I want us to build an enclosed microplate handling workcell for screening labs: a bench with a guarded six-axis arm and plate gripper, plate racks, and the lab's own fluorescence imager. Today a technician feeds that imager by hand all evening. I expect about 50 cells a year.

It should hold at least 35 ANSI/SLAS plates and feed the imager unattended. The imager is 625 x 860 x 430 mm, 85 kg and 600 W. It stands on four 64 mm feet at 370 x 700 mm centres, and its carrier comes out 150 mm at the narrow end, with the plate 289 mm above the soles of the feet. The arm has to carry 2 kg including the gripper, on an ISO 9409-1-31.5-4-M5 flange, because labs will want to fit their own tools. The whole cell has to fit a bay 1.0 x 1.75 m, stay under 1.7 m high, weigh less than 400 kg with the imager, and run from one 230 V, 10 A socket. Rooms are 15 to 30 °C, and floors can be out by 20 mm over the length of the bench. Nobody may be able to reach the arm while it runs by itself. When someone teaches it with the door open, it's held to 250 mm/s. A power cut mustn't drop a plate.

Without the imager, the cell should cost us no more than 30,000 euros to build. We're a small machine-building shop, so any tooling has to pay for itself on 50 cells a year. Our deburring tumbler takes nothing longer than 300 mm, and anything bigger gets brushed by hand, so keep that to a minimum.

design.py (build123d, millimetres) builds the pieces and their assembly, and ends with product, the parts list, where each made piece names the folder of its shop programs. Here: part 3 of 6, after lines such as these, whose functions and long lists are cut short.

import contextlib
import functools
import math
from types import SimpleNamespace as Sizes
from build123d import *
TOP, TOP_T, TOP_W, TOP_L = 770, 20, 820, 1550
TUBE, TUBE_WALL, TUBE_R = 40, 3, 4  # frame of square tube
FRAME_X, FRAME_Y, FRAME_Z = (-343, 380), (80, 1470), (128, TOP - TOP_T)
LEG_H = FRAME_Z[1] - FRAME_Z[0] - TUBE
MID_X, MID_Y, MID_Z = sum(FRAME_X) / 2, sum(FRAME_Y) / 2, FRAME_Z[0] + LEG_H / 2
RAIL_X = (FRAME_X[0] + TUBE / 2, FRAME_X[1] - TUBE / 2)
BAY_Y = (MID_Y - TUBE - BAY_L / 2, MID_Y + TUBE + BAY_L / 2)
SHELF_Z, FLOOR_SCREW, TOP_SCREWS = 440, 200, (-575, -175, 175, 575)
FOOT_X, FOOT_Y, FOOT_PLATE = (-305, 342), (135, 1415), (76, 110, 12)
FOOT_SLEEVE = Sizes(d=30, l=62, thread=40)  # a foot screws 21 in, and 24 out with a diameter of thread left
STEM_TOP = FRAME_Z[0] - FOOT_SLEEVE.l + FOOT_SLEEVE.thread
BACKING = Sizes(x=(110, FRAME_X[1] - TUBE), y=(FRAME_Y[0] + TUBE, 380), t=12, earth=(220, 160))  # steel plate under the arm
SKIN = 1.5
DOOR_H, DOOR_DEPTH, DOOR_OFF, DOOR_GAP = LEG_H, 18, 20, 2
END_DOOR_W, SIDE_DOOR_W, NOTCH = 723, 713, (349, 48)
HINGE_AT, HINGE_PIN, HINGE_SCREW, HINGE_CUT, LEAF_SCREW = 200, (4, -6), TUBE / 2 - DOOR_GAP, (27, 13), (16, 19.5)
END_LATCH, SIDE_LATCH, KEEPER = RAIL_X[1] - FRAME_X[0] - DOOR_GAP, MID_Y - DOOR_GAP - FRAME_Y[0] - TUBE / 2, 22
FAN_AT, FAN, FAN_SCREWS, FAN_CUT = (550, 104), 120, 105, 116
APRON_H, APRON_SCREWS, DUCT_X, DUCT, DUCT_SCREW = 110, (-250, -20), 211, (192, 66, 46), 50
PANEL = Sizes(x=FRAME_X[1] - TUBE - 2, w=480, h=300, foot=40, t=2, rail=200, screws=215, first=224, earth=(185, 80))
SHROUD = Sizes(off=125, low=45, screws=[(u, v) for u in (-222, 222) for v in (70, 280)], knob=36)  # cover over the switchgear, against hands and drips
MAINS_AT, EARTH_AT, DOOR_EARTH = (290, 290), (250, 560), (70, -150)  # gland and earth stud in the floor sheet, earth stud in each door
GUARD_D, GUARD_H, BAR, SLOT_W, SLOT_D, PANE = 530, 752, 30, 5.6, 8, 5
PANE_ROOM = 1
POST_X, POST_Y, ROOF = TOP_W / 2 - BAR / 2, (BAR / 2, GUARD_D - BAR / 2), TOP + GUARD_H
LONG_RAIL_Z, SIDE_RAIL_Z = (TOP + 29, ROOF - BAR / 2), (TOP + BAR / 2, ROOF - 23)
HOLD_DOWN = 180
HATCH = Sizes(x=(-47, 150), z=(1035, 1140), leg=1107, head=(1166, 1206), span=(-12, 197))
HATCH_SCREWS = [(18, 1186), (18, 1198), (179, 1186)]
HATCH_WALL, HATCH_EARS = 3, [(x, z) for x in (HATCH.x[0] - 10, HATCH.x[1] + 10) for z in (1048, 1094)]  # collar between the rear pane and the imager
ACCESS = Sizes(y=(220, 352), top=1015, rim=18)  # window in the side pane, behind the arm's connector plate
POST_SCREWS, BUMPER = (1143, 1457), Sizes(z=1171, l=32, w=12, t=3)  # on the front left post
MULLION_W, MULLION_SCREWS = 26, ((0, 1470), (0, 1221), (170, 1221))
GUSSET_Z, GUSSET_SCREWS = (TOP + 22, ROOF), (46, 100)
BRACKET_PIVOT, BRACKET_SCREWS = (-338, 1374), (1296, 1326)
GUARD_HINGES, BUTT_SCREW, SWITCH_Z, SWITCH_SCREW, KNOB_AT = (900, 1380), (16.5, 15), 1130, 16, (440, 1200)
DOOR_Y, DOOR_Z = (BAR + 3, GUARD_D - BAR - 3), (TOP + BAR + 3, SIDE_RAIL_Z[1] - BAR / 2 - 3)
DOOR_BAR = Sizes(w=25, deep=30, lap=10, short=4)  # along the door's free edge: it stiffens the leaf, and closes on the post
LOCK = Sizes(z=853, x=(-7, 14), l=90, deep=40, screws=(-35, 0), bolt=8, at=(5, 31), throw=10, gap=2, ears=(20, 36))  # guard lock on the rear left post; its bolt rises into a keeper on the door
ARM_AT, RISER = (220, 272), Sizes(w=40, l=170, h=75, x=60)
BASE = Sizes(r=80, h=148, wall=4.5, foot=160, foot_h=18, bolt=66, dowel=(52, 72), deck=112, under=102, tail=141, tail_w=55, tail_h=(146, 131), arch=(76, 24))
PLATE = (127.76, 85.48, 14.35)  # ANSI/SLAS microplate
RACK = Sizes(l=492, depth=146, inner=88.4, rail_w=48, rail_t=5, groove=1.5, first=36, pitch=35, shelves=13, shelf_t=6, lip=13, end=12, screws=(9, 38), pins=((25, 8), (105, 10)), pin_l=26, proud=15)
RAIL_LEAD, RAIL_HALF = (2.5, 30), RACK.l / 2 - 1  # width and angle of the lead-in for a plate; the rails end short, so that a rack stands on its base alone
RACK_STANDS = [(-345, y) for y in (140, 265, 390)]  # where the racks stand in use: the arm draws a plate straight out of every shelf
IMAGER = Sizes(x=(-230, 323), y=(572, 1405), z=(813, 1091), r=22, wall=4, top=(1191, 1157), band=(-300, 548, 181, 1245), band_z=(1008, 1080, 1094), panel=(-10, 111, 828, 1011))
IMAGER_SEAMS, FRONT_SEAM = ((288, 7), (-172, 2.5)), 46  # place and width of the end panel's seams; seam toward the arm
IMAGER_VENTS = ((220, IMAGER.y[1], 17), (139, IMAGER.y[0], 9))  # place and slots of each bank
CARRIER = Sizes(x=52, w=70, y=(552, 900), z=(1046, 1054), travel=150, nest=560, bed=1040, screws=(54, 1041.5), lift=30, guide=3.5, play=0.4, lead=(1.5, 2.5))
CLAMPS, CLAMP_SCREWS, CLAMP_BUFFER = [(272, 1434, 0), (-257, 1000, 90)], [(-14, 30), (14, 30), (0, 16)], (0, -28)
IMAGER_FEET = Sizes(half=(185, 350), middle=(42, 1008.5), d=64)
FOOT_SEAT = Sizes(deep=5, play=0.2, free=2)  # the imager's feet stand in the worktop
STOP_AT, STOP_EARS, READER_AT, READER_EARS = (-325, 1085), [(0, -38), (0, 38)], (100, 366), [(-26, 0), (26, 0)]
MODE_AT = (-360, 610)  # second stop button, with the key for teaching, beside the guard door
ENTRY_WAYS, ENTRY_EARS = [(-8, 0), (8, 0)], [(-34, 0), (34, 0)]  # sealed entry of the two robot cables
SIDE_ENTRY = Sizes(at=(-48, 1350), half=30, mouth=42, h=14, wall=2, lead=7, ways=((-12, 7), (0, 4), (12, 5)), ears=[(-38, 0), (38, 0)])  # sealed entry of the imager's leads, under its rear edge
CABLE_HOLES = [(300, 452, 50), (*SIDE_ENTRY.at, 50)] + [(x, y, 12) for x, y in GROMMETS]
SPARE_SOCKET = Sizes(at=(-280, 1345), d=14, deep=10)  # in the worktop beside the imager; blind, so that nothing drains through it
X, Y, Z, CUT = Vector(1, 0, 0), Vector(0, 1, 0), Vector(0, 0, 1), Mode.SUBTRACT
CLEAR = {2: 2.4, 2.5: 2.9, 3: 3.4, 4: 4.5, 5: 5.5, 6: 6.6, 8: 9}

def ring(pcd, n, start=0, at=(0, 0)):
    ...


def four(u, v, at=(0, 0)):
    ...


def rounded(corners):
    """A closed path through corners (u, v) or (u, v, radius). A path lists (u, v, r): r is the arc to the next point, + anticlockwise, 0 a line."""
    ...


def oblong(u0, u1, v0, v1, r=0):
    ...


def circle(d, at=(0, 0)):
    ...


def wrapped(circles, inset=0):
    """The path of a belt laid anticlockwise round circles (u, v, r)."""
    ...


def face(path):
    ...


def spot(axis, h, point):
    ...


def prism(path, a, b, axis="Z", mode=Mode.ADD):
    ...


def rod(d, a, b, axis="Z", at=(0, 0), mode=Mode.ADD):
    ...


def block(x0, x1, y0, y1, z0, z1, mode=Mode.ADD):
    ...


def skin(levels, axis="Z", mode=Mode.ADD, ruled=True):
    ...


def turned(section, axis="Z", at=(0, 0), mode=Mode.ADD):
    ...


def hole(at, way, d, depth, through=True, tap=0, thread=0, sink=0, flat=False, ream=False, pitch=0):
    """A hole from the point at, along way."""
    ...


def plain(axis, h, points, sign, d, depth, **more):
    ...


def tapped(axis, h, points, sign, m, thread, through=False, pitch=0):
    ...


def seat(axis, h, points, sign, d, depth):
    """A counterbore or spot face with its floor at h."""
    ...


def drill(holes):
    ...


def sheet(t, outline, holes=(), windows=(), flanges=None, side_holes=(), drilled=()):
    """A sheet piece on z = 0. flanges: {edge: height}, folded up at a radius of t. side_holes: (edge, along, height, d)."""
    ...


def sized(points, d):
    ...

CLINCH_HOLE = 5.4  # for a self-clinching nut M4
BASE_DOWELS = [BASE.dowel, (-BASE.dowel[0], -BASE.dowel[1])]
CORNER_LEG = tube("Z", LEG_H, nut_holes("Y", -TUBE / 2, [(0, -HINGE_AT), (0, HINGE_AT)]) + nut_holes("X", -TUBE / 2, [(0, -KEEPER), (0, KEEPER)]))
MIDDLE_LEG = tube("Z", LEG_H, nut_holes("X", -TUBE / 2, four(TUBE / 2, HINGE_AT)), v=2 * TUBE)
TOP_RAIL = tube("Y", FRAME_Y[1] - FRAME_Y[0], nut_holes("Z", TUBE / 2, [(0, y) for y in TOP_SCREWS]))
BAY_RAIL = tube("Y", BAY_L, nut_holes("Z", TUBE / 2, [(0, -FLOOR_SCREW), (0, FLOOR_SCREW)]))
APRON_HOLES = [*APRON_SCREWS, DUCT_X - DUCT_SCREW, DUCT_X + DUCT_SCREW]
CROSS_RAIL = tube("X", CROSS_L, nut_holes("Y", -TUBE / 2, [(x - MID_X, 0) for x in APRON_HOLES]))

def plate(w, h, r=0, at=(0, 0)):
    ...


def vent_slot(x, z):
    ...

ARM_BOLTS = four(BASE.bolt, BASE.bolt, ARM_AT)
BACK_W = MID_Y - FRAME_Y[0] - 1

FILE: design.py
BACK_HOLES = [(y - FRAME_Y[0] - BACK_W / 2, s * HINGE_AT) for y in (FRAME_Y[0] + TUBE / 2, MID_Y - TUBE / 2) for s in (1, -1)]
BACK_SHEET = sheet(SKIN, plate(BACK_W, LEG_H, 2), sized(BACK_HOLES, 6))
APRON_Z = FRAME_Z[1] - TUBE / 2
APRON_LOW, APRON_NOTCH = TUBE / 2 - APRON_H, (FRAME_X[0] + 32, TUBE / 2 - APRON_H + 12)  # the notch clears the door's hinge
APRON_SHEET = sheet(SKIN, [(FRAME_X[0], APRON_NOTCH[1], 2), (*APRON_NOTCH, 2), (APRON_NOTCH[0], APRON_LOW, 2), (FRAME_X[1], APRON_LOW, 2), (FRAME_X[1], TUBE / 2, 2), (FRAME_X[0], TUBE / 2, 2)],
                    [(x, 0, CLEAR[5]) for x in APRON_HOLES], [vent_slot(DUCT_X, APRON_Z)])
HOOD_SHEET = sheet(SKIN, plate(*DUCT[:2]), flanges={0: DUCT[2], 1: DUCT[2], 3: DUCT[2]}, side_holes=[(k, DUCT[1] / 2, DUCT[2] - 14, CLEAR[4]) for k in (1, 3)])
COLLAR_W, COLLAR_H, HOOD_Z = DUCT[0] - 2 * SKIN, DUCT[1] - 6, FRAME_Z[1] - 2 - DUCT[1] / 2
COLLAR_SHEET = sheet(2, plate(COLLAR_W, COLLAR_H), [(s * DUCT_SCREW, APRON_Z - HOOD_Z, CLEAR[5]) for s in (1, -1)], [vent_slot(0, HOOD_Z)], {1: 26, 3: 26},
                     drilled=[h for s in (1, -1) for h in plain("X", s * COLLAR_W / 2, [(0, 16)], -s, CLINCH_HOLE, 2)])
PANEL_SHEET = sheet(PANEL.t, plate(PANEL.w, PANEL.h, 0, (0, PANEL.h / 2)), flanges={0: PANEL.foot, 1: 20, 3: 20}, side_holes=[(0, PANEL.w / 2 + s * FLOOR_SCREW, RAIL_X[1] - PANEL.x, CLEAR[5]) for s in (1, -1)],
                    drilled=plain("Z", 0, [(s * PANEL.screws, PANEL.rail) for s in (1, -1)] + [PANEL.earth, *SHROUD.screws], 1, CLINCH_HOLE, PANEL.t))
RAIL_DEVICES = {"Mains terminal": (16, 45, 1), "Main switch": (36, 70, 1), "Residual current breaker": (36, 70, 1), "Circuit breaker": (18, 70, 5), "Contactor": (45, 85, 2), "Safety relay": (45, 110, 1),
                "Power supply": (40, 110, 1), "Network switch": (30, 90, 1), "Terminal block": (50, 45, 1)}  # width, depth, count
RAIL_GAP = 1
SWITCH_ALONG = RAIL_DEVICES["Mains terminal"][0] + RAIL_GAP + RAIL_DEVICES["Main switch"][0] / 2 - PANEL.first
SHROUD_SHEET = sheet(SKIN, plate(PANEL.w + 6, PANEL.h + 3 - SHROUD.low, 0, (0, (PANEL.h + 3 + SHROUD.low) / 2)), sized(SHROUD.screws, CLEAR[4]) + [(SWITCH_ALONG, PANEL.rail, SHROUD.knob + 4)],
                     flanges=dict.fromkeys((1, 2, 3), SHROUD.off + 10))


def door(width, latch, hand=0):
    """A door from its hinge edge, inside up. An end door (hand 1 or -1) has the notch and the fan."""
    h, (deep, half), s = DOOR_H / 2, HINGE_CUT, hand or 1
    top = [(width, h - NOTCH[1]), (NOTCH[0], h - NOTCH[1]), (NOTCH[0], h)] if hand else [(width, h)]
    cuts = [p for y in (HINGE_AT, -HINGE_AT) for p in ((0, y + half), (deep, y + half), (deep, y - half), (0, y - half))]
    outline = [(x, s * y) for x, y in [(0, -h), (width, -h), *top, (0, h), *cuts]][::s]
    flanges = {k: DOOR_DEPTH for k, (a, b) in enumerate(zip(outline, outline[1:] + outline[:1])) if math.dist(a, b) > 60}
    holes = sized([(LEAF_SCREW[0], y + v * LEAF_SCREW[1]) for y in (HINGE_AT, -HINGE_AT) for v in (1, -1)], CLEAR[4]) + [(latch, 0, 16.3)]
    studs = [(DOOR_EARTH[0], s * DOOR_EARTH[1])]
    if not hand:
        return sheet(SKIN, outline, holes, flanges=flanges, drilled=plain("Z", 0, studs, 1, 4, SKIN))
    x, y, r = FAN_AT[0], s * FAN_AT[1], FAN_CUT / 2
    window = rounded([(x + u * r, y + v * r, 40) for u, v in ((-0.55, -1), (0.55, -1), (1, -0.55), (1, 0.55), (0.55, 1), (-0.55, 1), (-1, 0.55), (-1, -0.55))])
    return sheet(SKIN, outline, holes, [window], flanges, drilled=plain("Z", 0, four(FAN_SCREWS / 2, FAN_SCREWS / 2, (x, y)) + studs, 1, 4, SKIN))


FRONT_DOOR, REAR_DOOR, SIDE_DOOR = door(END_DOOR_W, END_LATCH, -1), door(END_DOOR_W, END_LATCH, 1), door(SIDE_DOOR_W, SIDE_LATCH)


def turn(point, at, angle=0):
    c, s = math.cos(math.radians(angle)), math.sin(math.radians(angle))
    return (at[0] + c * point[0] - s * point[1], at[1] + s * point[0] + c * point[1])


WORKTOP_SCREWS = [(x, MID_Y + y) for x in RAIL_X for y in TOP_SCREWS]
GUARD_SCREWS = four(POST_X, HOLD_DOWN, (0, GUARD_D / 2))


def worktop_holes():
    mounts = [(STOP_AT, STOP_EARS), (MODE_AT, STOP_EARS), (READER_AT, READER_EARS), (CABLE_HOLES[0], ENTRY_EARS), (SIDE_ENTRY.at, SIDE_ENTRY.ears)]
    fittings = [turn(p, c[:2], c[2]) for c in CLAMPS for p in CLAMP_SCREWS] + [turn(p, at) for at, ears in mounts for p in ears]
    return (plain("Z", TOP_T, WORKTOP_SCREWS, -1, CLEAR[5], TOP_T, sink=11.4) + plain("Z", TOP_T, ARM_BOLTS, -1, CLEAR[8], TOP_T) + plain("Z", TOP_T, GUARD_SCREWS, -1, CLEAR[6], TOP_T)
            + tapped("Z", TOP_T, fittings, -1, 5, 13.5))


WORKTOP_CORNER, WORKTOP_EDGE, SOCKET_DEEP, SOCKET_LEAD = 3, 1, RACK.proud + 1, 1
# Unequal pins let a rack stand one way round only, and their long, close sockets bind before it can tip
RACK_SOCKETS = [(x + u, y, d + 0.1) for x, y in RACK_STANDS for u, d in RACK.pins]


def foot_seats():
    """The round seat next to the hatch places the imager, the slot behind it aims it, and the other two leave their feet free."""
    left, right, right_rear, left_rear = four(*IMAGER_FEET.half, IMAGER_FEET.middle)
    (x, y), r, free = right_rear, (IMAGER_FEET.d + FOOT_SEAT.play) / 2, FOOT_SEAT.free
    return [circle(2 * r, right), oblong(x - r, x + r, y - r - free, y + r + free, r)] + [circle(2 * (r + free), at) for at in (left_rear, left)]


def make_worktop():
    with BuildPart() as p:
        prism(oblong(-TOP_W / 2, TOP_W / 2, 0, TOP_L, WORKTOP_CORNER), 0, TOP_T)
        chamfer(p.edges().group_by(Axis.Z)[-1], WORKTOP_EDGE)
        for path in foot_seats():
            prism(path, TOP_T - FOOT_SEAT.deep, TOP_T, mode=CUT)
            chamfer(p.edges(Select.LAST).group_by(Axis.Z)[-1], SOCKET_LEAD)
        for x, y, d in CABLE_HOLES:
            rod(d, 0, TOP_T, at=(x, y), mode=CUT)
        rod(SPARE_SOCKET.d, TOP_T - SPARE_SOCKET.deep, TOP_T, at=SPARE_SOCKET.at, mode=CUT)
        drill(worktop_holes() + [hole((x, y, TOP_T), -Z, d, SOCKET_DEEP, False, sink=d + 2 * SOCKET_LEAD, flat=True) for x, y, d in RACK_SOCKETS])
    return p.part


def riser_holes():
    bolts = [(BASE.bolt, s * BASE.bolt) for s in (1, -1)]
    return tapped("Z", RISER.h, bolts, -1, 8, 20) + tapped("Z", 0, bolts, 1, 8, 21) + plain("Z", RISER.h, BASE_DOWELS[:1], -1, 5.98, 9, through=False, ream=True)


RISER_OUTLINE = oblong(RISER.x - RISER.w / 2, RISER.x + RISER.w / 2, -RISER.l / 2, RISER.l / 2)


def make_riser_block():
    with BuildPart() as p:
        prism(RISER_OUTLINE, 0, RISER.h)
        drill(riser_holes())
    return p.part


def make_foot_pad():
    with BuildPart() as p:
        turned([(0, 0), (40, 0, 1), (40, 7), (33, 9), (32, 12), (25, 14), (24, 17), (14, 20), (13, 24), (0, 24)])
    return p.part


def make_foot_stem():
    with BuildPart() as p:
        prism(rounded(ring(19.6, 6)), 24, 34)
        turned([(0, 34), (8, 34), (8, STEM_TOP, 1), (0, STEM_TOP)])
    return p.part


def foot_sleeve_holes():
    s = FOOT_SLEEVE
    return plain("Z", s.l, [(0, 0)], -1, 17, s.l - s.thread, through=False) + tapped("Z", 0, [(0, 0)], 1, 16, s.thread, True)


def make_foot_sleeve():
    with BuildPart() as p:
        rod(FOOT_SLEEVE.d, 0, FOOT_SLEEVE.l)
        drill(foot_sleeve_holes())
    return p.part


def make_cable_entry():  # split, so that the plugs pass the worktop first
    with BuildPart() as p:
        prism(oblong(-42, 42, -32, 32, 6), 0, 5)
        prism(oblong(-26, 26, -20, 20, 4), 5, 18)
        drill(plain("Z", 0, ENTRY_WAYS, 1, 12, 18) + plain("Z", 0, ENTRY_EARS, 1, CLEAR[5], 5))
    return p.part


def make_side_entry():  # split too; the leads bend over inside it
    e = SIDE_ENTRY
    inner = e.half - e.wall
    with BuildPart() as p:
        prism(oblong(-e.half, e.half, -e.half, e.mouth, 8), 0, e.h)
        prism(wrapped(sized(e.ears, 8)), 0, 4)
        prism(oblong(-inner, inner, -inner, inner + 4, 6), 0, e.h - e.wall, mode=CUT)
        drill([hole((x, e.mouth, e.lead), -Y, d, e.mouth - inner) for x, d in e.ways] + plain("Z", 0, e.ears, 1, CLEAR[5], 4))
    return p.part


def make_deck_grommet():
    with BuildPart() as p:
        turned([(4.8, -8), (6.25, -8, 0.4), (6.25, 0), (9, 0), (9, 2), (4, 7), (2, 7), (2, 4), (4.8, 1)])
    return p.part


def make_hinge_block():
    with BuildPart() as p:
        prism(rounded([(1, DOOR_OFF), (1, -2), (1, -9), (12, -9, 3), (14, -2), (25, -2), (25, DOOR_OFF)][::-1]), -12, 12, "Y")
        rod(10, -12, 12, "Y", HINGE_PIN)
        rod(4, -24, 24, "Y", HINGE_PIN)
        drill(plain("Z", 1, [(HINGE_SCREW, 0)], 1, CLEAR[5], DOOR_OFF - 1) + seat("Z", 1, [(HINGE_SCREW, 0)], 1, 9, 10))
    return p.part


def leaf_holes():
    return plain("Z", 0, [(LEAF_SCREW[0], s * LEAF_SCREW[1]) for s in (1, -1)], -1, 4, 6, through=False, flat=True, tap=4, thread=6)


def make_hinge_leaf():
    with BuildPart() as p:
        prism(rounded([(-1.5, 0), (-1.5, -11.5, 5), (14, -11.5, 8), (30, -5, 2), (30, 0)]), -25, 25, "Y")
        block(-5, 26.5, -12.2, 12.2, -15, 1, CUT)
        rod(4.1, -24.2, 24.2, "Y", HINGE_PIN, CUT)
        drill([Sizes(**{**vars(h), "tap": 0}) for h in leaf_holes()])
    return p.part


def make_latch_housing():
    with BuildPart() as p:
        turned([(4.05, -4), (8, -4), (8, SKIN), (11, SKIN), (11, 9), (7, 9), (7, 13), (4.05, 13)])
    return p.part

def make_latch_ring():
    with BuildPart() as p:
        turned([(8, 0), (13, 0), (13, -3, 1.5), (8, -3)])
    return p.part


def make_latch_knob():
    with BuildPart() as p:
        turned([(0, -20), (7.8, -20, 2), (7.8, -10), (6, -8), (6, -4.1), (4, -4.1), (4, 13.1), (0, 13.1)])
        prism(rounded([(-13, 7, 5), (-13, -KEEPER - 7, 3), (-3, -KEEPER - 7, 1), (-3, -14), (7, -7), (7, 7, 5)]), 13.1, 16)
    return p.part


def make_latch_keeper():
    with BuildPart() as p:
        turned([(0, 10), (7, 10, 1), (7, 13), (3, 13), (3, 17), (5, 17), (5, DOOR_OFF), (2.5, DOOR_OFF), (2.5, DOOR_OFF + 10, 0.5), (0, DOOR_OFF + 10)])
    return p.part


def make_fan_guard():
    with BuildPart() as p:
        rod(42, 0.2, 2.5)
        for d in range(52, 120, 10):
            turned([(d / 2 - 0.8, 0), (d / 2 + 0.8, 0), (d / 2 + 0.8, 1.4), (d / 2 - 0.8, 1.4)])
        for angle in (45, 135):
            prism(rounded([(*turn(q, (0, 0), angle), 4.4) for q in four(79, 4.5)]), 0, 2.5)
            for side in (1, -1):
                prism(rounded([turn(q, (0, 0), angle) for q in four(23, 2.9, (side * 45, 0))]), 0, 2.5, mode=CUT)
        drill(plain("Z", 0, four(FAN_SCREWS / 2, FAN_SCREWS / 2), 1, CLEAR[4], 2.5))
    return p.part


def make_fan():
    with BuildPart() as p:
        prism(oblong(-FAN / 2, FAN / 2, -FAN / 2, FAN / 2, 6), 0, 25)
        rod(FAN - 4, 0, 25, mode=CUT)
        rod(44, 2, 25)
        for angle in (45, 135):
            prism(rounded([turn(q, (0, 0), angle) for q in four(FAN / 2, 2)]), 22, 25)
        for k in range(7):  # blades
            extrude(Rot(0, 0, 360 * k / 7) * (Plane.YZ.offset(15) * face(rounded([(-13, 4), (-11, 4), (13, 19), (11, 19)]))), amount=40)
        drill(plain("Z", 0, four(FAN_SCREWS / 2, FAN_SCREWS / 2), 1, CLEAR[4], 25))
    return p.part


# ---------------------------------------------------------------- switchgear and control
def make_din_rail():  # EN 60715, 35 x 7.5
    half = [(13.5, 0), (13.5, 6.5), (17.5, 6.5), (17.5, 7.5), (12.5, 7.5), (12.5, 1)]
    with BuildPart() as p:
        prism(rounded(half + [(-u, v) for u, v in half[::-1]]), -PANEL.screws - 10, PANEL.screws + 10, "X")
        drill(plain("Z", 0, [(s * PANEL.screws, 0) for s in (1, -1)], 1, CLEAR[4], 1))
    return p.part


def make_rail_device(name):
    width, depth, _ = RAIL_DEVICES[name]
    half = [(43, 1), (43, depth - 22), (23, depth - 22), (23, depth)]
    foot = [(13.6, 1), (13.6, 6.5), (17.5, 6.5), (17.5, 7.5)]
    with BuildPart() as p:
        prism(rounded(half + [(-u, v) for u, v in half[::-1]]), -width / 2, width / 2, "X")
        prism(rounded(foot + [(-u, v) for u, v in foot[::-1]]), -width, width, "X", CUT)
        block(2 - width / 2, width / 2 - 2, -4, 4, depth, depth + 7)
        if name == "Main switch":  # its knob stands out through the cover
            turned([(0, depth), (4, depth), (4, SHROUD.off - 6), (SHROUD.knob / 2, SHROUD.off - 6), (SHROUD.knob / 2, SHROUD.off + 6, 1), (0, SHROUD.off + 6)])
            prism(oblong(-4, 4, -16, 16, 2), SHROUD.off + 6, SHROUD.off + 20)
    return p.part


def make_cover_spacer():
    with BuildPart() as p:
        prism(rounded(ring(9.2, 6)), 0, SHROUD.off)
        rod(4, -6, 0)
        rod(4, SHROUD.off - 10, SHROUD.off, mode=CUT)
    return p.part


CASE_PITCH, CONTROLLER_H, PENDANT = 58, 140, (260, 140, 42)


def make_teach_pendant():
    length, width, height = PENDANT
    with BuildPart() as p:
        prism(oblong(-length / 2, length / 2, -width / 2, width / 2, 25), 0, height)
        prism(oblong(-90, 60, -48, 48, 3), height - 2, height, mode=CUT)
        turned([(0, height), (9, height), (9, height + 8), (15, height + 9), (15, height + 16, 2), (0, height + 16)], at=(95, 35))
    return p.part


def make_equipment_case(length, width, height, sockets):
    with BuildPart() as p:
        prism(oblong(-length / 2, length / 2, -width / 2, width / 2, 4), 8, height)
        for at in four(length / 2 - 30, width / 2 - 30):
            rod(24, 0, 8, at=at)
        for k in range(8):
            block(-length / 2, 3 - length / 2, -width / 3, width / 3, 30 + 10 * k, 34 + 10 * k, CUT)
        for y in (CASE_PITCH * (k - sockets // 2) for k in range(sockets)):
            prism(oblong(y - 16, y + 16, 55, 85, 3), length / 2, length / 2 + 14, "X")
    return p.part


def make_mains_plug():
    with BuildPart() as p:
        turned([(0, 0), (5, 0), (7, 22), (18, 30), (18, 58, 2), (0, 58)], "X")
        for y in (-9.5, 9.5):
            rod(4.8, 58, 77, "X", (y, 0))
    return p.part


def make_stop_box():
    with BuildPart() as p:
        prism(oblong(-30, 30, -30, 30, 6), 0, 45)
        prism(oblong(-9, 9, -46, 46, 8), 0, 4)
        drill(plain("Z", 0, STOP_EARS, 1, CLEAR[5], 4))
    return p.part


def make_stop_button():
    with BuildPart() as p:
        turned([(0, 45), (11, 45), (11, 54), (20, 56), (20, 61), (14, 65), (0, 66)])
    return p.part


def make_reset_button():
    with BuildPart() as p:
        turned([(0, -30), (9, -30), (9, -33), (7, -33), (7, -35, 0.5), (0, -35)], "X", (0, 24))
    return p.part


def make_mode_key():
    with BuildPart() as p:
        turned([(0, -30), (11, -30), (11, -34, 1), (0, -34)], "X", (0, 24))
        prism(oblong(-48, -33, 15, 33, 4), -1.2, 1.2, "Y")
    return p.part


def make_barcode_reader():
    with BuildPart() as p:
        prism(oblong(-34, 34, -12, 12, 6), 0, 4)
        rod(14, 4, 85)
        prism(oblong(-16, 16, -20, 20, 5), 85, 120)
        block(-17, -14, -14, 14, 94, 112, CUT)  # window, toward the racks
        drill(plain("Z", 0, READER_EARS, 1, CLEAR[5], 4))
    return p.part


# ---------------------------------------------------------------- guard
def profile(su, sv):
    """The guard's extrusion, its two pane slots toward su and sv: the outline, and its voids."""
    h, w, floor = BAR / 2, SLOT_W / 2, BAR / 2 - SLOT_D
    outline = [(-h, -h, 1.5), (h, -h, 1.5), (h, -w, 0.5), (floor, -w, 0.5), (floor, w, 0.5), (h, w, 0.5), (h, h, 1.5), (w, h, 0.5), (w, floor, 0.5), (-w, floor, 0.5), (-w, h, 0.5), (-h, h, 1.5)]
    return rounded([(su * u, sv * v, r) for u, v, r in outline][::su * sv]), [circle(5)] + [oblong(u - 3.8, u + 3.8, v - 3.8, v + 3.8, 1) for u, v in four(9, 9)]


def bar(axis, a, b, su, sv, holes):
    return Sizes(axis=axis, span=(a, b), slots=(su, sv), holes=holes)


def core_threads(axis, half):
    return [h for s in (1, -1) for h in tapped(axis, s * half, [(0, 0)], -s, 6, 18)]


def post(sx, sy):
    """The post at the corner sx, sy of the guard."""
    holes = (plain("X", sx * BAR / 2, [(0, z) for z in LONG_RAIL_Z], -sx, CLEAR[6], BAR) + plain("Y", sy * BAR / 2, [(0, z) for z in SIDE_RAIL_Z], -sy, CLEAR[6], BAR)
             + tapped("Z", ROOF, [(0, 0)], -1, 6, 10))
    if sx < 0:
        heights = [GUSSET_Z[sy > 0] - sy * v for v in GUSSET_SCREWS] + [*(BRACKET_SCREWS if sy > 0 else POST_SCREWS)]
        holes += tapped("Y", sy * BAR / 2, [(0, z) for z in heights], -sy, 5, 13.5, True)
    if sx < 0 and sy < 0:
        holes += tapped("X", -BAR / 2, [(0, z + s * BUTT_SCREW[1]) for z in GUARD_HINGES for s in (1, -1)], 1, 5, 13.5, True)
    if sx < 0 and sy > 0:
        holes += tapped("Y", SLOT_D - BAR / 2, [(0, SWITCH_Z + s * SWITCH_SCREW) for s in (1, -1)] + [(0, LOCK.z + v) for v in LOCK.screws], 1, 4, 5, True)
    return bar("Z", TOP, ROOF, -sx, -sy, holes)


LONG_HALF, SIDE_HALF = POST_X - BAR / 2, GUARD_D / 2 - BAR
LONG_RAIL = bar("X", -LONG_HALF, LONG_HALF, 1, 1, core_threads("X", LONG_HALF))
SIDE_RAIL = bar("Y", -SIDE_HALF, SIDE_HALF, 1, 1, core_threads("Y", SIDE_HALF) + tapped("Z", -BAR / 2, [(0, s * HOLD_DOWN) for s in (1, -1)], 1, 6, BAR - SLOT_D, True))


def make_guard_bar(b):
    outline, voids = profile(*b.slots)
    with BuildPart() as p:
        prism(outline, *b.span, b.axis)
        for void in voids:
            prism(void, *b.span, b.axis, CUT)
        drill(b.holes)
    return p.part


def arch(u0, u1, top, low):
    return [(u0, low), (u0, top, 6), (u1, top, 6), (u1, low)]


def pane(half, rails, notch=(), **more):
    low, high, w = rails[0] + BAR / 2 - SLOT_D, rails[1] - BAR / 2 + SLOT_D - 2 * PANE_ROOM, half + SLOT_D - PANE_ROOM
    return sheet(PANE, [(-w, low), *(arch(*notch, low) if notch else ()), (w, low), (w, high), (-w, high)], **more)


ACCESS_U, ACCESS_LOW = [y - GUARD_D / 2 for y in ACCESS.y], TOP + BAR + 1
FRONT_PANE, SIDE_PANE = pane(LONG_HALF, LONG_RAIL_Z), pane(SIDE_HALF, SIDE_RAIL_Z, (*ACCESS_U, ACCESS.top))
ACCESS_RIM = arch(ACCESS_U[1] + ACCESS.rim, ACCESS_U[0] - ACCESS.rim, ACCESS.top + ACCESS.rim, ACCESS_LOW)
ACCESS_SCREWS = [(u, z) for u in (ACCESS_U[0] - ACCESS.rim / 2, ACCESS_U[1] + ACCESS.rim / 2) for z in (ACCESS_LOW + 20, ACCESS.top)]
WINDOW_FRAME = sheet(10, ACCESS_RIM + arch(*ACCESS_U, ACCESS.top, ACCESS_LOW), drilled=tapped("Z", 10, ACCESS_SCREWS, -1, 4, 10, True))  # gives the plugs room
WINDOW_COVER = sheet(3, ACCESS_RIM, sized(ACCESS_SCREWS, CLEAR[4] + 0.5))  # keeps hands out; off, it frees the plugs and the backup cells
HATCH_WAY = (*HATCH.x, HATCH.z[0] - 5, HATCH.z[1] - 1)
REAR_PANE = pane(LONG_HALF, LONG_RAIL_Z, holes=sized([*MULLION_SCREWS, *HATCH_SCREWS, *HATCH_EARS], CLEAR[4] + 0.5), windows=[oblong(*HATCH_WAY, 5)])
ROOF_SHEET = sheet(3, [(-TOP_W / 2 - 18, -4, 3), (TOP_W / 2, -4, 3), (TOP_W / 2, GUARD_D + 4, 3), (-TOP_W / 2 - 18, GUARD_D + 4, 3)], sized(four(POST_X, GUARD_D / 2 - BAR / 2, (0, GUARD_D / 2)), 7))
BUTT_Y = BAR / 2 + BUTT_SCREW[0]
MAGNET_AT, MAGNET_SCREW = (GUARD_D - BAR - 23, SWITCH_Z), 14
KEEPER_SCREWS = [(LOCK.l / 2 + v, LOCK.at[1]) for v in LOCK.ears]
DOOR_BAR_AT, DOOR_BAR_Z = (-(TOP_W + DOOR_BAR.deep) / 2, GUARD_D - BAR + DOOR_BAR.lap - DOOR_BAR.w / 2), (DOOR_Z[0] + DOOR_BAR.short, DOOR_Z[1] - DOOR_BAR.short)
GUARD_DOOR = sheet(PANE, [(DOOR_Y[0], DOOR_Z[0], 2), (DOOR_Y[1], DOOR_Z[0], 2), (DOOR_Y[1], DOOR_Z[1], 2), (DOOR_Y[0], DOOR_Z[1], 2)],
                   sized([(BUTT_Y + BUTT_SCREW[0], z + s * BUTT_SCREW[1]) for z in GUARD_HINGES for s in (1, -1)] + [KNOB_AT], CLEAR[5])
                   + [(MAGNET_AT[0], MAGNET_AT[1] + s * MAGNET_SCREW, CLEAR[4]) for s in (1, -1)] + [(GUARD_D - BAR - w, LOCK.z + v, CLEAR[4]) for v, w in KEEPER_SCREWS])
MULLION = sheet(5, [(-MULLION_W / 2, HATCH.head[1] + 1), (HATCH.span[1], HATCH.head[1] + 1), (HATCH.span[1], HATCH.head[1] + 30), (MULLION_W / 2, HATCH.head[1] + 30),
                    (MULLION_W / 2, ROOF - BAR - 1), (-MULLION_W / 2, ROOF - BAR - 1)], sized(MULLION_SCREWS, 5))
HATCH_HEADER = sheet(2, [(-HATCH.span[1], HATCH.head[0]), (-HATCH.span[0], HATCH.head[0]), (-HATCH.span[0], HATCH.head[1]), (-HATCH.span[1], HATCH.head[1])], [(-x, z, CLEAR[4]) for x, z in HATCH_SCREWS], flanges={0: 40})
HATCH_PLATE = sheet(2, [(HATCH.x[0], HATCH.leg, 2), (HATCH.span[0], HATCH.leg, 2), (HATCH.span[0], HATCH.head[0]), (HATCH.span[1], HATCH.head[0], 2), (HATCH.span[1], HATCH.head[1], 2),
                        (HATCH.span[0], HATCH.head[1], 2), (HATCH.span[0], HATCH.head[0] + 8), (HATCH.x[0], HATCH.head[0] + 8, 2)], sized(HATCH_SCREWS, CLEAR[4]))
HATCH_SHUTTER = sheet(3, [(HATCH.span[0] + 0.5, HATCH.z[1] - 1), (HATCH.span[1], HATCH.z[1] - 1), (HATCH.span[1], HATCH.head[0] - 0.5), (HATCH.span[0] + 0.5, HATCH.head[0] - 0.5)])
GUSSET_HOLES = [(BAR / 2, v, CLEAR[5]) for v in GUSSET_SCREWS]
FRONT_GUSSET = sheet(2, [(0, 0, 2), (130, 0, 2), (120, 52, 40), (58, 82, 60), (24, 142, 2), (0, 142, 2)], GUSSET_HOLES)
REAR_GUSSET = sheet(2, [(0, 0, 2), (100, 0, 2), (100, 36, 2), (30, 42, 55), (26, 128, 2), (0, 128, 2)], GUSSET_HOLES + [(BAR / 2, ROOF - SIDE_RAIL_Z[1], 13)])
DOOR_BRACKET = sheet(3, [(-TOP_W / 2, 1274, 3), (-378, 1296, 30), (BRACKET_PIVOT[0] + 42, BRACKET_PIVOT[1] - 4, 24), (BRACKET_PIVOT[0] + 2, BRACKET_PIVOT[1] + 38, 24), (-TOP_W / 2, 1342, 3)],
                     sized([(-POST_X, z) for z in BRACKET_SCREWS], CLEAR[5]), drilled=plain("Z", 0, [BRACKET_PIVOT], 1, CLEAR[4], 3))


def make_hatch_collar():  # ends 2 mm before the imager, so that no finger gets round it
    (x0, x1, z0, z1), y, w = HATCH_WAY, POST_Y[1] + PANE / 2, HATCH_WALL
    (left, low), (right, high) = HATCH_EARS[0], HATCH_EARS[-1]
    with BuildPart() as p:
        prism(oblong(x0 - w, x1 + w, z0 - w, z1 + w, 5 + w), y, IMAGER.band[1] - 2, "Y")
        prism(oblong(left - 6, right + 6, low - 8, high + 8, 5), y, y + w, "Y")
        prism(oblong(*HATCH_WAY, 5), y, IMAGER.band[1], "Y", CUT)
        drill(plain("Y", y, HATCH_EARS, 1, CLEAR[4], w))
    return p.part


def make_door_bumper():
    with BuildPart() as p:
        prism(oblong(-BUMPER.w / 2, BUMPER.w / 2, -BUMPER.l / 2, BUMPER.l / 2, 2), 0, BUMPER.t)
    return p.part


def butt_holes(side):
    return plain("Z", 0, [(side * BUTT_SCREW[0], s * BUTT_SCREW[1]) for s in (1, -1)], 1, 5, 6, tap=5, thread=6)


def make_butt_fixed_leaf():
    with BuildPart() as p:
        block(-26, -7, -26, 80, 0, 6)
        block(-8, 0, -12, 12, 3, 9)
        rod(12, -12, 12, "Y", (0, 8))
        rod(5, -25, 25, "Y", (0, 8))
        drill([Sizes(**{**vars(h), "tap": 0, "d": CLEAR[5]}) for h in butt_holes(-1)])
    return p.part


def make_butt_door_leaf():
    with BuildPart() as p:
        block(7, 26, -26, 26, 0, 6)
        for s in (1, -1):
            block(0, 8, s * 12.2, s * 26, 3, 9)
            rod(12, s * 12.2, s * 26, "Y", (0, 8))
        rod(5.1, -25.2, 25.2, "Y", (0, 8), CUT)
        drill([Sizes(**{**vars(h), "tap": 0}) for h in butt_holes(1)])
    return p.part


def make_door_knob():
    with BuildPart() as p:
        turned([(2.5, 0), (7, 0), (6, 8), (12, 12), (12, 18, 2), (0, 18), (0, 8), (2.5, 8)])
    return p.part


def make_door_bar():
    with BuildPart() as p:
        prism(rounded(plate(DOOR_BAR.deep, DOOR_BAR.w, 0, DOOR_BAR_AT)), *DOOR_BAR_Z)
    return p.part


DOOR_INSIDE = PANE - BAR / 2  # from the middle of the post


def lock_bolt_section(room=0, travel=0):
    """The bolt, with the collar that ends its stroke."""
    r, top = LOCK.bolt / 2 + room, LOCK.l / 2
    return [(0, top - 25 - travel), (r + 2, top - 25 - travel), (r + 2, top - 20), (r, top - 20), (r, top + LOCK.throw, 1), (0, top + LOCK.throw)]


def make_guard_lock():  # x into the guard, y up, z off the post; 3 mm clear of the shut door
    screws_at = [(0, v) for v in LOCK.screws]
    with BuildPart() as p:
        prism(oblong(*LOCK.x, -LOCK.l / 2, LOCK.l / 2, 2), 0, LOCK.deep)
        turned(lock_bolt_section(0.05, LOCK.throw), "Y", LOCK.at, CUT)
        drill(plain("Z", 0, screws_at, 1, CLEAR[4], 7) + seat("Z", 7, screws_at, -1, 8, LOCK.deep - 7))
    return p.part


def make_lock_bolt():
    with BuildPart() as p:
        turned(lock_bolt_section(), "Y", LOCK.at)
    return p.part


def lock_keeper_holes():
    return plain("X", DOOR_INSIDE, KEEPER_SCREWS, 1, 4, 8, tap=4, thread=8)


def make_lock_keeper():  # the door meets the post before the keeper meets the bolt
    w, x, tip, low, high = LOCK.at[1], DOOR_INSIDE, LOCK.x[1], LOCK.l / 2 + LOCK.gap, KEEPER_SCREWS[1][0] + 6
    with BuildPart() as p:
        prism(rounded([(x, low), (tip, low, 1), (tip, low + 9, 1), (x + 8, low + 9, 2), (x + 8, high, 1), (x, high)]), w - 9, w + 9)
        drill(plain("Y", low, [LOCK.at], 1, LOCK.bolt + 1, 9) + [Sizes(**{**vars(h), "tap": 0}) for h in lock_keeper_holes()])
    return p.part


def make_door_switch():  # 2 mm clear of the shut door
    with BuildPart() as p:
        prism(oblong(DOOR_INSIDE + 2, 14, -25, 25, 2), 0, 14)
        drill(plain("Z", 0, [(0, s * SWITCH_SCREW) for s in (1, -1)], 1, CLEAR[4], 14) + seat("Z", 7, [(0, s * SWITCH_SCREW) for s in (1, -1)], -1, 8, 7))
    return p.part


def magnet_holes():
    return plain("Z", 0, [(0, s * MAGNET_SCREW) for s in (1, -1)], 1, 4, 9, through=False, flat=True, tap=4, thread=9)


def make_switch_magnet():
    with BuildPart() as p:
        prism(oblong(-7, 7, -22, 22, 2), 0, 12)
        drill([Sizes(**{**vars(h), "tap": 0}) for h in magnet_holes()])
    return p.part


# ---------------------------------------------------------------- plate racks: x along the shelves, z up the rack
SHELF_W, SHELF_SLOT = RACK.inner + 2 * RACK.groove, RACK.shelf_t + 0.2
SHELF_LEVELS = [RACK.first + k * RACK.pitch for k in range(RACK.shelves)]
NEST = (RACK.lip, RACK.lip + PLATE[0] + 0.8)  # ANSI/SLAS footprint with 0.4 a side
SHELF_SECTION = [(0, -3), (RACK.depth, -3), (RACK.depth, 3), (NEST[1] + 1, 3), (NEST[1], 2), (NEST[1], 0.5), (NEST[0], 0.5), (NEST[0], 2), (NEST[0] - 1, 3), (0, 3)]
RAIL_HOLES = [(z - RACK.l / 2, RACK.screws[0]) for z in SHELF_LEVELS] + [(s * (RACK.l - RACK.end) / 2, x) for s in (1, -1) for x in RACK.screws]


def edge_threads(half, points):
    return [h for s in (1, -1) for h in tapped("Y", s * half, points, -s, 3, 8)]


SHELF_HOLES = edge_threads(SHELF_W / 2, [(RACK.screws[0], 0)])
TIE_HOLES = edge_threads(RACK.inner / 2, [(x, RACK.end / 2) for x in RACK.screws])
RACK_PIN_HOLES = [hole((x, 0, RACK.end), -Z, d - 0.02, RACK.end, ream=True) for x, d in RACK.pins]


def make_rack_shelf():
    with BuildPart() as p:
        prism(rounded(SHELF_SECTION), -SHELF_W / 2, SHELF_W / 2, "Y")
        drill(SHELF_HOLES)
    return p.part


def rack_rail_holes():
    return plain("Z", RACK.rail_t, RAIL_HOLES, -1, CLEAR[3], RACK.rail_t)


def make_rack_rail():
    w, t, (lead, angle) = RACK.rail_w, RACK.rail_t, RAIL_LEAD
    with BuildPart() as p:
        prism(rounded([(0, 0), (w, 0), (w, t - lead), (w - lead / math.tan(math.radians(angle)), t), (0, t)]), -RAIL_HALF, RAIL_HALF, "X")
        with Locations([(z - RACK.l / 2, RACK.rail_w / 2, RACK.rail_t) for z in SHELF_LEVELS]):
            Box(SHELF_SLOT, RACK.rail_w, 2 * RACK.groove, mode=CUT)
        drill(rack_rail_holes())
    return p.part


def make_rack_base():
    with BuildPart() as p:
        block(0, RACK.depth, -RACK.inner / 2, RACK.inner / 2, 0, RACK.end)
        drill(TIE_HOLES + RACK_PIN_HOLES)
    return p.part


def make_rack_tie():
    with BuildPart() as p:
        block(0, RACK.rail_w, -RACK.inner / 2, RACK.inner / 2, 0, RACK.end)
        drill(TIE_HOLES)
    return p.part


def make_microplate():
    length, width, height = PLATE
    with BuildPart() as p:
        prism(oblong(-width / 2, width / 2, -length / 2, length / 2, 3), 0, height)
        with BuildSketch(Plane.XY.offset(height)):
            with GridLocations(9, 9, 8, 12):
                Circle(3.3)
        extrude(amount=-11, mode=CUT)
    return p.part


# ---------------------------------------------------------------- imager, bought whole
CLAMP_SHEET = sheet(6, plate(44, 80, 5), drilled=plain("Z", 6, CLAMP_SCREWS, -1, CLEAR[5], 6) + tapped("Z", 6, [CLAMP_BUFFER], -1, 6, 6, True))


def make_clamp_buffer():
    with BuildPart() as p:
        turned([(0, -4.5), (3, -4.5), (3, 0), (11, 0), (11, 24, 2), (0, 24)])
    return p.part


def imager_plan(inset=0):
    (x0, x1), (y0, y1) = IMAGER.x, IMAGER.y
    return oblong(x0 + inset, x1 - inset, y0 + inset, y1 - inset, IMAGER.r - inset / 2)


def port_room():
    block(*HATCH.x, IMAGER.band[1] - 1, 640, *HATCH.z, CUT)


def make_imager_plinth():
    (x0, x1), (y0, y1), z = IMAGER.x, IMAGER.y, IMAGER.z[0]
    with BuildPart() as p:
        prism(oblong(x0 + 12, x1 - 9, y0 + 10, y1 - 10, 30), z - 27, z)
        for at in four(*IMAGER_FEET.half, IMAGER_FEET.middle):
            rod(IMAGER_FEET.d, TOP - FOOT_SEAT.deep, z - 27, at=at)
        drill(seat("Y", y1 - 20, [(263, z - 15), (-176, z - 15)], -1, 13, 10))
    return p.part


def make_imager_body():
    i = IMAGER
    (z0, z1), (y0, y1), (px0, px1, pz0, pz1) = i.z, i.y, i.panel
    with BuildPart() as p:
        prism(imager_plan(), z0, z1)
        fillet(p.edges().group_by(Axis.Z)[0], 8)
        chamfer(p.edges().group_by(Axis.Z)[-1], 2)
        prism(imager_plan(i.wall + 8), z0, z0 + 10, mode=CUT)
        prism(imager_plan(i.wall), z0 + 10, z1, mode=CUT)
        block(px0 - 4, px1 + 4, y1 - 16, y1 - 2, pz0 - 4, pz1 + 4)
        skin([(y1 - 14, oblong(px0 + 5, px1 - 5, pz0 + 5, pz1 - 5, 8)), (y1, oblong(px0, px1, pz0, pz1, 12))], "Y", CUT)
        for x, w in IMAGER_SEAMS:
            block(x - w / 2, x + w / 2, y1 - 2, y1, z0, z1, CUT)
        with Locations([(IMAGER_SEAMS[0][0], y1 - 1, z) for z in (z0 + 12, z1 - 13)]):  # the panel's tabs
            Box(IMAGER_SEAMS[0][1], 2, 6)
        block(FRONT_SEAM - 1, FRONT_SEAM + 1, y0, y0 + 2, z0, i.band_z[0], CUT)
        with Locations([(x, y, 842 + 10 * k) for x, y, count in IMAGER_VENTS for k in range(count)]):
            Box(78, 12, 3.5, mode=CUT)
        port_room()
    return p.part


@functools.cache
def imager_roof():
    (x0, x1), (y0, y1), z, (high, low) = IMAGER.x, IMAGER.y, IMAGER.z[1], IMAGER.top

    def dome(inset):
        with BuildPart() as p:
            prism(rounded([(x0 - 2 + inset, z - 30), (x1 - inset, z - 30), (x1 - inset, low - inset, 16 - inset), (60, high - 11 - inset, 1500), (x0 + 20 + inset, high + 3 - inset, 24 - inset)]), y0 + inset, y1 - inset, "Y")
            fillet([e for f in p.faces().filter_by(Plane.XZ) for e in f.edges() if e.center().Z > z - 29], 12 - inset)
        return p.part

    with BuildPart() as p:
        add(dome(0))
        add(dome(IMAGER.wall), mode=CUT)
        block(-400, 400, 500, 1500, z - 50, z, CUT)
    return p.part


def lid_region(grow):
    (y0, y1), z = IMAGER.y, IMAGER.z[1]
    with BuildPart() as p:
        prism(rounded([(-400, z - 5), (-170 + grow, z - 5), (-146 + grow, z + 120), (-400, z + 120)]), y0 - 5, y1 + 5, "Y")
        prism(oblong(-200, 271 + grow, y0 + 20 - grow, y1 - 21 + grow, 3), z + 45, z + 120)
    return p.part


def make_imager_lid():
    with BuildPart() as p:
        add(imager_roof())
        add(lid_region(0), mode=Mode.INTERSECT)
    return p.part


def make_imager_hood():
    with BuildPart() as p:
        add(imager_roof())
        add(lid_region(2.5), mode=CUT)
        port_room()
    return p.part


def band(z0, z1, edge):
    x0, y0, x1, y1 = IMAGER.band
    with BuildPart() as p:
        prism(rounded([(x0, y0, 30), (x1, y0, 14), (x1, y1), (x0, y1, 22)]), z0, z1)
        fillet(p.edges().group_by(Axis.Z)[edge], 10)
        prism(imager_plan(), z0, z1, mode=CUT)
    return p.part


def make_imager_band():
    with BuildPart() as p:
        add(band(*IMAGER.band_z[:2], 0))
        port_room()
    return p.part


def make_imager_band_cap():
    with BuildPart() as p:
        add(band(*IMAGER.band_z[1:], -1))
        block(HATCH.x[0], 300, 500, 640, 1000, 1200, CUT)
        block(IMAGER.x[0] - 2.2, 300, IMAGER.y[0] - 0.2, 1500, IMAGER.z[1], 1200, CUT)
    return p.part


PORT_SCREWS = [(CARRIER.x + s * CARRIER.screws[0], CARRIER.screws[1]) for s in (1, -1)]


def port_holes():
    return tapped("Y", IMAGER.band[1], PORT_SCREWS, 1, 3, 8)


def make_imager_port():
    c, y0 = CARRIER, IMAGER.band[1]
    with BuildPart() as p:
        block(*HATCH.x, y0, c.y[1] + 6, *HATCH.z)
        block(HATCH.x[0] + 5, HATCH.x[1] - 5, y0, y0 + 6, c.z[0] + 3, HATCH.z[1] - 5, CUT)
        block(c.x - 48, c.x + 48, y0, c.y[1] + 6, c.bed, c.z[1] + 20, CUT)
        drill(port_holes())
    return p.part


def make_carrier_slide():
    c, y0 = CARRIER, IMAGER.band[1]
    with BuildPart() as p:
        block(c.x - 47.8, c.x + 47.8, y0, c.y[1] + 5, c.bed, c.z[1] - 1)
        block(c.x - 14, c.x + 14, c.y[1] + 2, c.y[1] + 45, c.bed + 1, c.bed + 29)
        block(c.x - c.w / 2 - 0.05, c.x + c.w / 2 + 0.05, y0, c.y[1], c.z[0] - 0.05, c.z[1], CUT)
        block(c.x - c.w / 2 - 5.05, c.x + c.w / 2 + 5.05, 720 - c.travel, c.y[1], c.z[0] - 0.05, c.z[0] + 3.05, CUT)
        block(c.x - 60, c.x + 60, y0 - 2, y0, c.bed - 3, c.z[0] - 0.05)
        drill(plain("Y", y0 - 2, PORT_SCREWS, 1, CLEAR[3], 2))
    return p.part


def make_imager_carrier():  # ANSI/SLAS nest with a lead-in all round
    c, top = CARRIER, CARRIER.z[1] + CARRIER.guide
    nest = lambda room: oblong(c.x - PLATE[1] / 2 - room, c.x + PLATE[1] / 2 + room, c.nest - room, c.nest + PLATE[0] + room)
    with BuildPart() as p:
        block(c.x - c.w / 2, c.x + c.w / 2, *c.y, c.z[0], top)
        block(c.x - c.w / 2 - 5, c.x + c.w / 2 + 5, 720, c.y[1], c.z[0], c.z[0] + 3)
        for y in (c.nest - 6, c.nest + PLATE[0] - 12):  # corner guides
            block(c.x - 46, c.x + 46, y, y + 18, c.z[1] - 0.8, top)
        skin([(c.z[1], nest(c.play)), (top - c.lead[1], nest(c.play)), (top, nest(c.play + c.lead[0]))], mode=CUT)
    return p.part


def make_imager_optics():  # stage, objective turret, filter wheels and camera
    z = IMAGER.z[0]
    with BuildPart() as p:
        block(-190, 280, 620, 1350, z, z + 14)
        for at in four(85, 110, (CARRIER.x, 770)):
            rod(24, z + 14, HATCH.z[0], at=at)
        rod(110, z + 14, z + 140, at=(CARRIER.x, 800))
        for at in ring(66, 4, 0, (CARRIER.x, 800)):
            turned([(0, z + 140), (14, z + 140), (14, z + 190), (7, z + 205), (0, z + 205)], at=at)
        rod(50, 800, 1180, "Y", (CARRIER.x, z + 90))
        for y in (940, 1040):
            rod(150, y, y + 24, "Y", (CARRIER.x + 45, z + 88))
        block(CARRIER.x - 55, CARRIER.x + 55, 1180, 1320, z + 14, z + 145)
    return p.part


PANEL_Y = IMAGER.y[1] - 14
GUIDE_AT = (81, 869)
# The imager's sockets: face and mouth, its floor and top from the panel; their angled plugs: hood, and the height of its lead
MAINS_INLET = Sizes(name="Imager mains plug", at=(81, 928), face=(29, 33), mouth=(24, 16), floor=1, top=9, hood=(28, 22, 26), lead=28)  # IEC 60320 C14, short as it stands on the panel
INTERLOCK = Sizes(name="Interlock plug", at=(26, 926), face=(10, 26), mouth=(8, 17), floor=0.5, top=5.5, hood=(14, 31, 17), lead=17.5)  # D-sub 9
USB = Sizes(name="USB plug", at=(25.5, 873), face=(11, 12), mouth=(8, 8.5), floor=0.5, top=6.5, hood=(12, 12, 17), lead=18.5)  # USB type B
IMAGER_SOCKETS, PLUG_TAIL = (MAINS_INLET, INTERLOCK, USB), 30


def socket_shell(s, y):
    prism(rounded(plate(*s.face, min(s.face) / 7, s.at)), y, y + s.top, "Y")
    prism(rounded(plate(*s.mouth, 1, s.at)), y + s.floor, y + s.top, "Y", CUT)


def make_imager_panel():
    x0, x1, z0, z1 = IMAGER.panel
    with BuildPart() as p:
        prism(oblong(x0 + 5, x1 - 5, z0 + 5, z1 - 5, 8), PANEL_Y, PANEL_Y + 1.5, "Y")
        turned([(12.1, PANEL_Y), (16, PANEL_Y), (16, PANEL_Y + 6, 1), (12.1, PANEL_Y + 6)], "Y", (82, 976))
        for s in (INTERLOCK, USB):
            socket_shell(s, PANEL_Y + 1.5)
    return p.part


def make_imager_button():
    with BuildPart() as p:
        turned([(0, PANEL_Y + 1.5), (12, PANEL_Y + 1.5), (12, PANEL_Y + 8, 1), (0, PANEL_Y + 8)], "Y", (82, 976))
    return p.part


def make_imager_inlet():
    with BuildPart() as p:
        socket_shell(MAINS_INLET, 0)
    return p.part


def make_imager_plug(s):  # its lead leaves sideways, past the light guide
    (x, z), (w, h, depth) = s.at, s.hood
    with BuildPart() as p:
        prism(rounded(plate(*s.mouth, 1, s.at)), s.floor, s.top, "Y")
        prism(rounded(plate(w, h, 3, s.at)), s.top, s.top + depth, "Y")
        rod(9, x - PLUG_TAIL, x, "X", (s.lead, z))
    return p.part


def make_imager_port_cap():
    with BuildPart() as p:
        prism(rounded(plate(32, 44, 4)), 0, 9, "Y")
        prism(oblong(-6, 6, -27, -18, 2), 6, 9, "Y")  # tab to lift it by
    return p.part


def make_light_guide_port():
    with BuildPart() as p:
        turned([(0, 0), (21, 0), (21, 8, 1), (8, 8), (6, 22), (0, 22)], "Y")
        drill(seat("Y", 6, ring(30, 4, 45), -1, 5, 2))
    return p.part


def make_light_guide_ferrule():
    with BuildPart() as p:
        turned([(0, 0), (6, 0), (6, 22), (4.5, 23), (4.5, 36), (3, 37), (3, 56), (0, 56)])
    return p.part


# ---------------------------------------------------------------- layout, in the order of assembly
places, standard, bodies, joins, joints, couples, drives, stops, cables, earths, bonds, open_steps = {}, {}, {"frame": []}, [], [], [], [], [], [], [], {}, [[]]
WORLD = Location()


def point(frame, *p):
    return (frame * Pos(*p)).position


def heading(frame, way):
    return point(frame, *way) - frame.position


def frame_at(origin, x, z):
    return Plane(origin, x_dir=x, z_dir=z).location


def put(piece, place=WORLD, body="frame"):
    places.setdefault(piece, []).append(place)
    name = f"{piece}-{len(places[piece])}"
    bodies.setdefault(body, []).append(name)
    return name


def step(names, way=None, travel=0, **more):
    open_steps[-1].append({"put": [names] if isinstance(names, str) else list(names), **({"from": way, "travel": travel} if way is not None else {}), **more})
    return names


def fit(piece, place=WORLD, body="frame", way=None, travel=0):
    """Places a copy, and lets it come along way, which is in its own frame."""
    return step(put(piece, place, body), None if way is None else heading(place, way), travel)


@contextlib.contextmanager
def group(name, way=None, travel=0, **more):
    """What is put inside is built aside, then comes in as one."""
    open_steps.append([])
    yield
    steps = open_steps.pop()
    open_steps[-1].append({"group": name, "steps": steps})
    step("@" + name, way, travel, **more)


def screws(kind, m, length, frame, axis, h, points, sign, body="frame", sunk=0, then=None):
    """Screws whose heads bear at h, and whose shanks point along the axis by sign. then: a further move, out of a closed room."""
    piece, way = f"{kind} screw M{m}x{length}", {"X": X, "Y": Y, "Z": Z}[axis] * -sign
    standard[piece] = {"bought": f"{dict(Cap='ISO4762', Button='ISO7380', Countersunk='ISO10642')[kind]} M{m}x{length}", "finish": "blackened steel" if kind == "Cap" else "stainless steel 304"}
    names, out = [put(piece, frame * Plane(spot(axis, h, p), z_dir=way).location, body) for p in points], heading(frame, way)
    return step(names, path=[out * (length + sunk + 1), then]) if then else step(names, out, length + sunk + 1)


def dowels(size, frame, points, host, body):
    """Pins, pressed half way into the copy host, whose face is the frame's z = 0."""
    d, length = size
    pins = step([put(f"Dowel {d}x{length}", frame * Pos(*p, -length / 2), body) for p in points], heading(frame, Z), length)
    joins.extend([pin, host, "press"] for pin in pins)


def bearing(code, frame, outer_on, inner_on, way, travel):
    return step([put(f"Bearing {code} outer ring", frame, outer_on), put(f"Bearing {code} inner ring", frame, inner_on)], way, travel)


def hinge(name, on, moves, frame, axis, **more):
    joints.append({"name": name, "type": "hinge", "on": on, "moves": moves, "at": frame.position, "axis": heading(frame, axis), **more})


def cable(d, finish, corners, radius=0):
    """A cable along straight runs between corners (body, point), with round bends."""
    radius, points = radius or 3.05 * d, [p for _, p in corners]
    ways = [(b - a).normalized() for a, b in zip(points, points[1:])]
    through = [[corners[0][0], points[0], ways[0]]]
    for (body, p), a, b in zip(corners[1:-1], ways, ways[1:]):
        half = math.acos(max(-1, min(1, a.dot(b)))) / 2
        if half < 0.01:
            through.append([body, p, a])
            continue
        reach = radius * math.tan(half)
        middle = p + (b - a).normalized() * (radius / math.cos(half) - radius)
        through += [[body, p - a * reach, a], *[[body, middle, (a + b).normalized()]] * (half > 0.4), [body, p + b * reach, b]]
    cables.append({"d": d, "finish": finish, "through": through + [[corners[-1][0], points[-1], ways[-1]]]})


def wire(d, *points, finish="grey plastic"):
    cable(d, finish, [("frame", Vector(p)) for p in points])


def set_nuts(piece, host, frame, seats, join, travel):
    """Rivet or clinch nuts in the holes of the copy host. seats: (point, the way that the nut comes from)."""
    for way in dict.fromkeys(tuple(way) for _, way in seats):
        nuts = step([put(piece, frame * Plane(at, z_dir=way).location) for at, w in seats if tuple(w) == way], heading(frame, way), travel)
        joins.extend([nut, host, join] for nut in nuts)

def lay_frame():
    (x0, x1), (y0, y1), (z0, z1), h = RAIL_X, FRAME_Y, FRAME_Z, TUBE / 2
    ends, flip = (y0 + h, y1 - h), (WORLD, Rot(180, 0, 0))

    def weld(piece, place, way, *onto):  # MIG fillet welds
        name = step(put(piece, place), way, 60)
        joins.extend([name, other, "weld"] for other in onto)
        return name

    top = [step(put("Top rail", Pos(x0, MID_Y, z1 - h)))]
    top_cross = [weld("Cross rail", Pos(MID_X, y, z1 - h) * flip[y > MID_Y], X, top[0]) for y in (ends[0], BACKING.y[1] + h, MID_Y, ends[1])]
    top.append(weld("Top rail", Pos(x1, MID_Y, z1 - h), X, *top_cross))
    weld("Backing plate", Pos(0, 0, z1 - BACKING.t), Z, top[1], *top_cross[:2])
    legs = [[weld("Corner leg", Pos(x, ends[0], MID_Z) * Rot(0, 0, 90 * k), -Z, top[k]), weld("Middle leg", Pos(x, MID_Y, MID_Z) * Rot(0, 0, 180 * k), -Z, top[k]),
             weld("Corner leg", Pos(x, ends[1], MID_Z) * flip[1] * Rot(0, 0, 90 * k), -Z, top[k])] for k, x in enumerate(RAIL_X)]
    for k, x in enumerate(RAIL_X):
        weld("Bay rail", Pos(x, BAY_Y[1], SHELF_Z - h), X * (2 * k - 1), *legs[k][1:])
        for b, y in enumerate(BAY_Y):
            weld("Bay rail", Pos(x, y, z0 + h), -Z, *legs[k][b:b + 2])
    for b, y in enumerate((ends[0], MID_Y, ends[1])):
        weld("Cross rail", Pos(MID_X, y, z0 + h) * flip[b < 2], -Z, legs[0][b], legs[1][b])
    for k, x in enumerate(FOOT_X):
        for b, y in enumerate(FOOT_Y):
            foot = weld("Foot plate", Pos(x, y, z0 - FOOT_PLATE[2]), -Z, f"Bay rail-{3 * k + b + 2}", f"Cross rail-{5 + 2 * b}")
            weld("Foot sleeve", Pos(x, y, z0 - FOOT_SLEEVE.l), -Z, foot)
    tubes = {"Corner leg": CORNER_LEG, "Middle leg": MIDDLE_LEG, "Top rail": TOP_RAIL, "Bay rail": BAY_RAIL, "Cross rail": CROSS_RAIL}
    for name in [*top, *legs[0], *legs[1], *(f"Bay rail-{k + 1}" for k in range(6)), top_cross[0], top_cross[-1]]:
        piece, _, k = name.rpartition("-")
        set_nuts("Rivet nut", name, places[piece][int(k) - 1], [(h.at, -h.way) for h in tubes[piece].holes], "crimp", 11)
    for x in FOOT_X:
        for y in FOOT_Y:
            with group(f"foot at {x}, {y}", -Z, FOOT_SLEEVE.thread + 3):
                step([put("Foot pad", Pos(x, y, 0)), put("Foot stem", Pos(x, y, 0))])
                fit("Foot lock nut", Pos(x, y, z0 - FOOT_SLEEVE.l - 8), way=Z, travel=FOOT_SLEEVE.thread + 10)
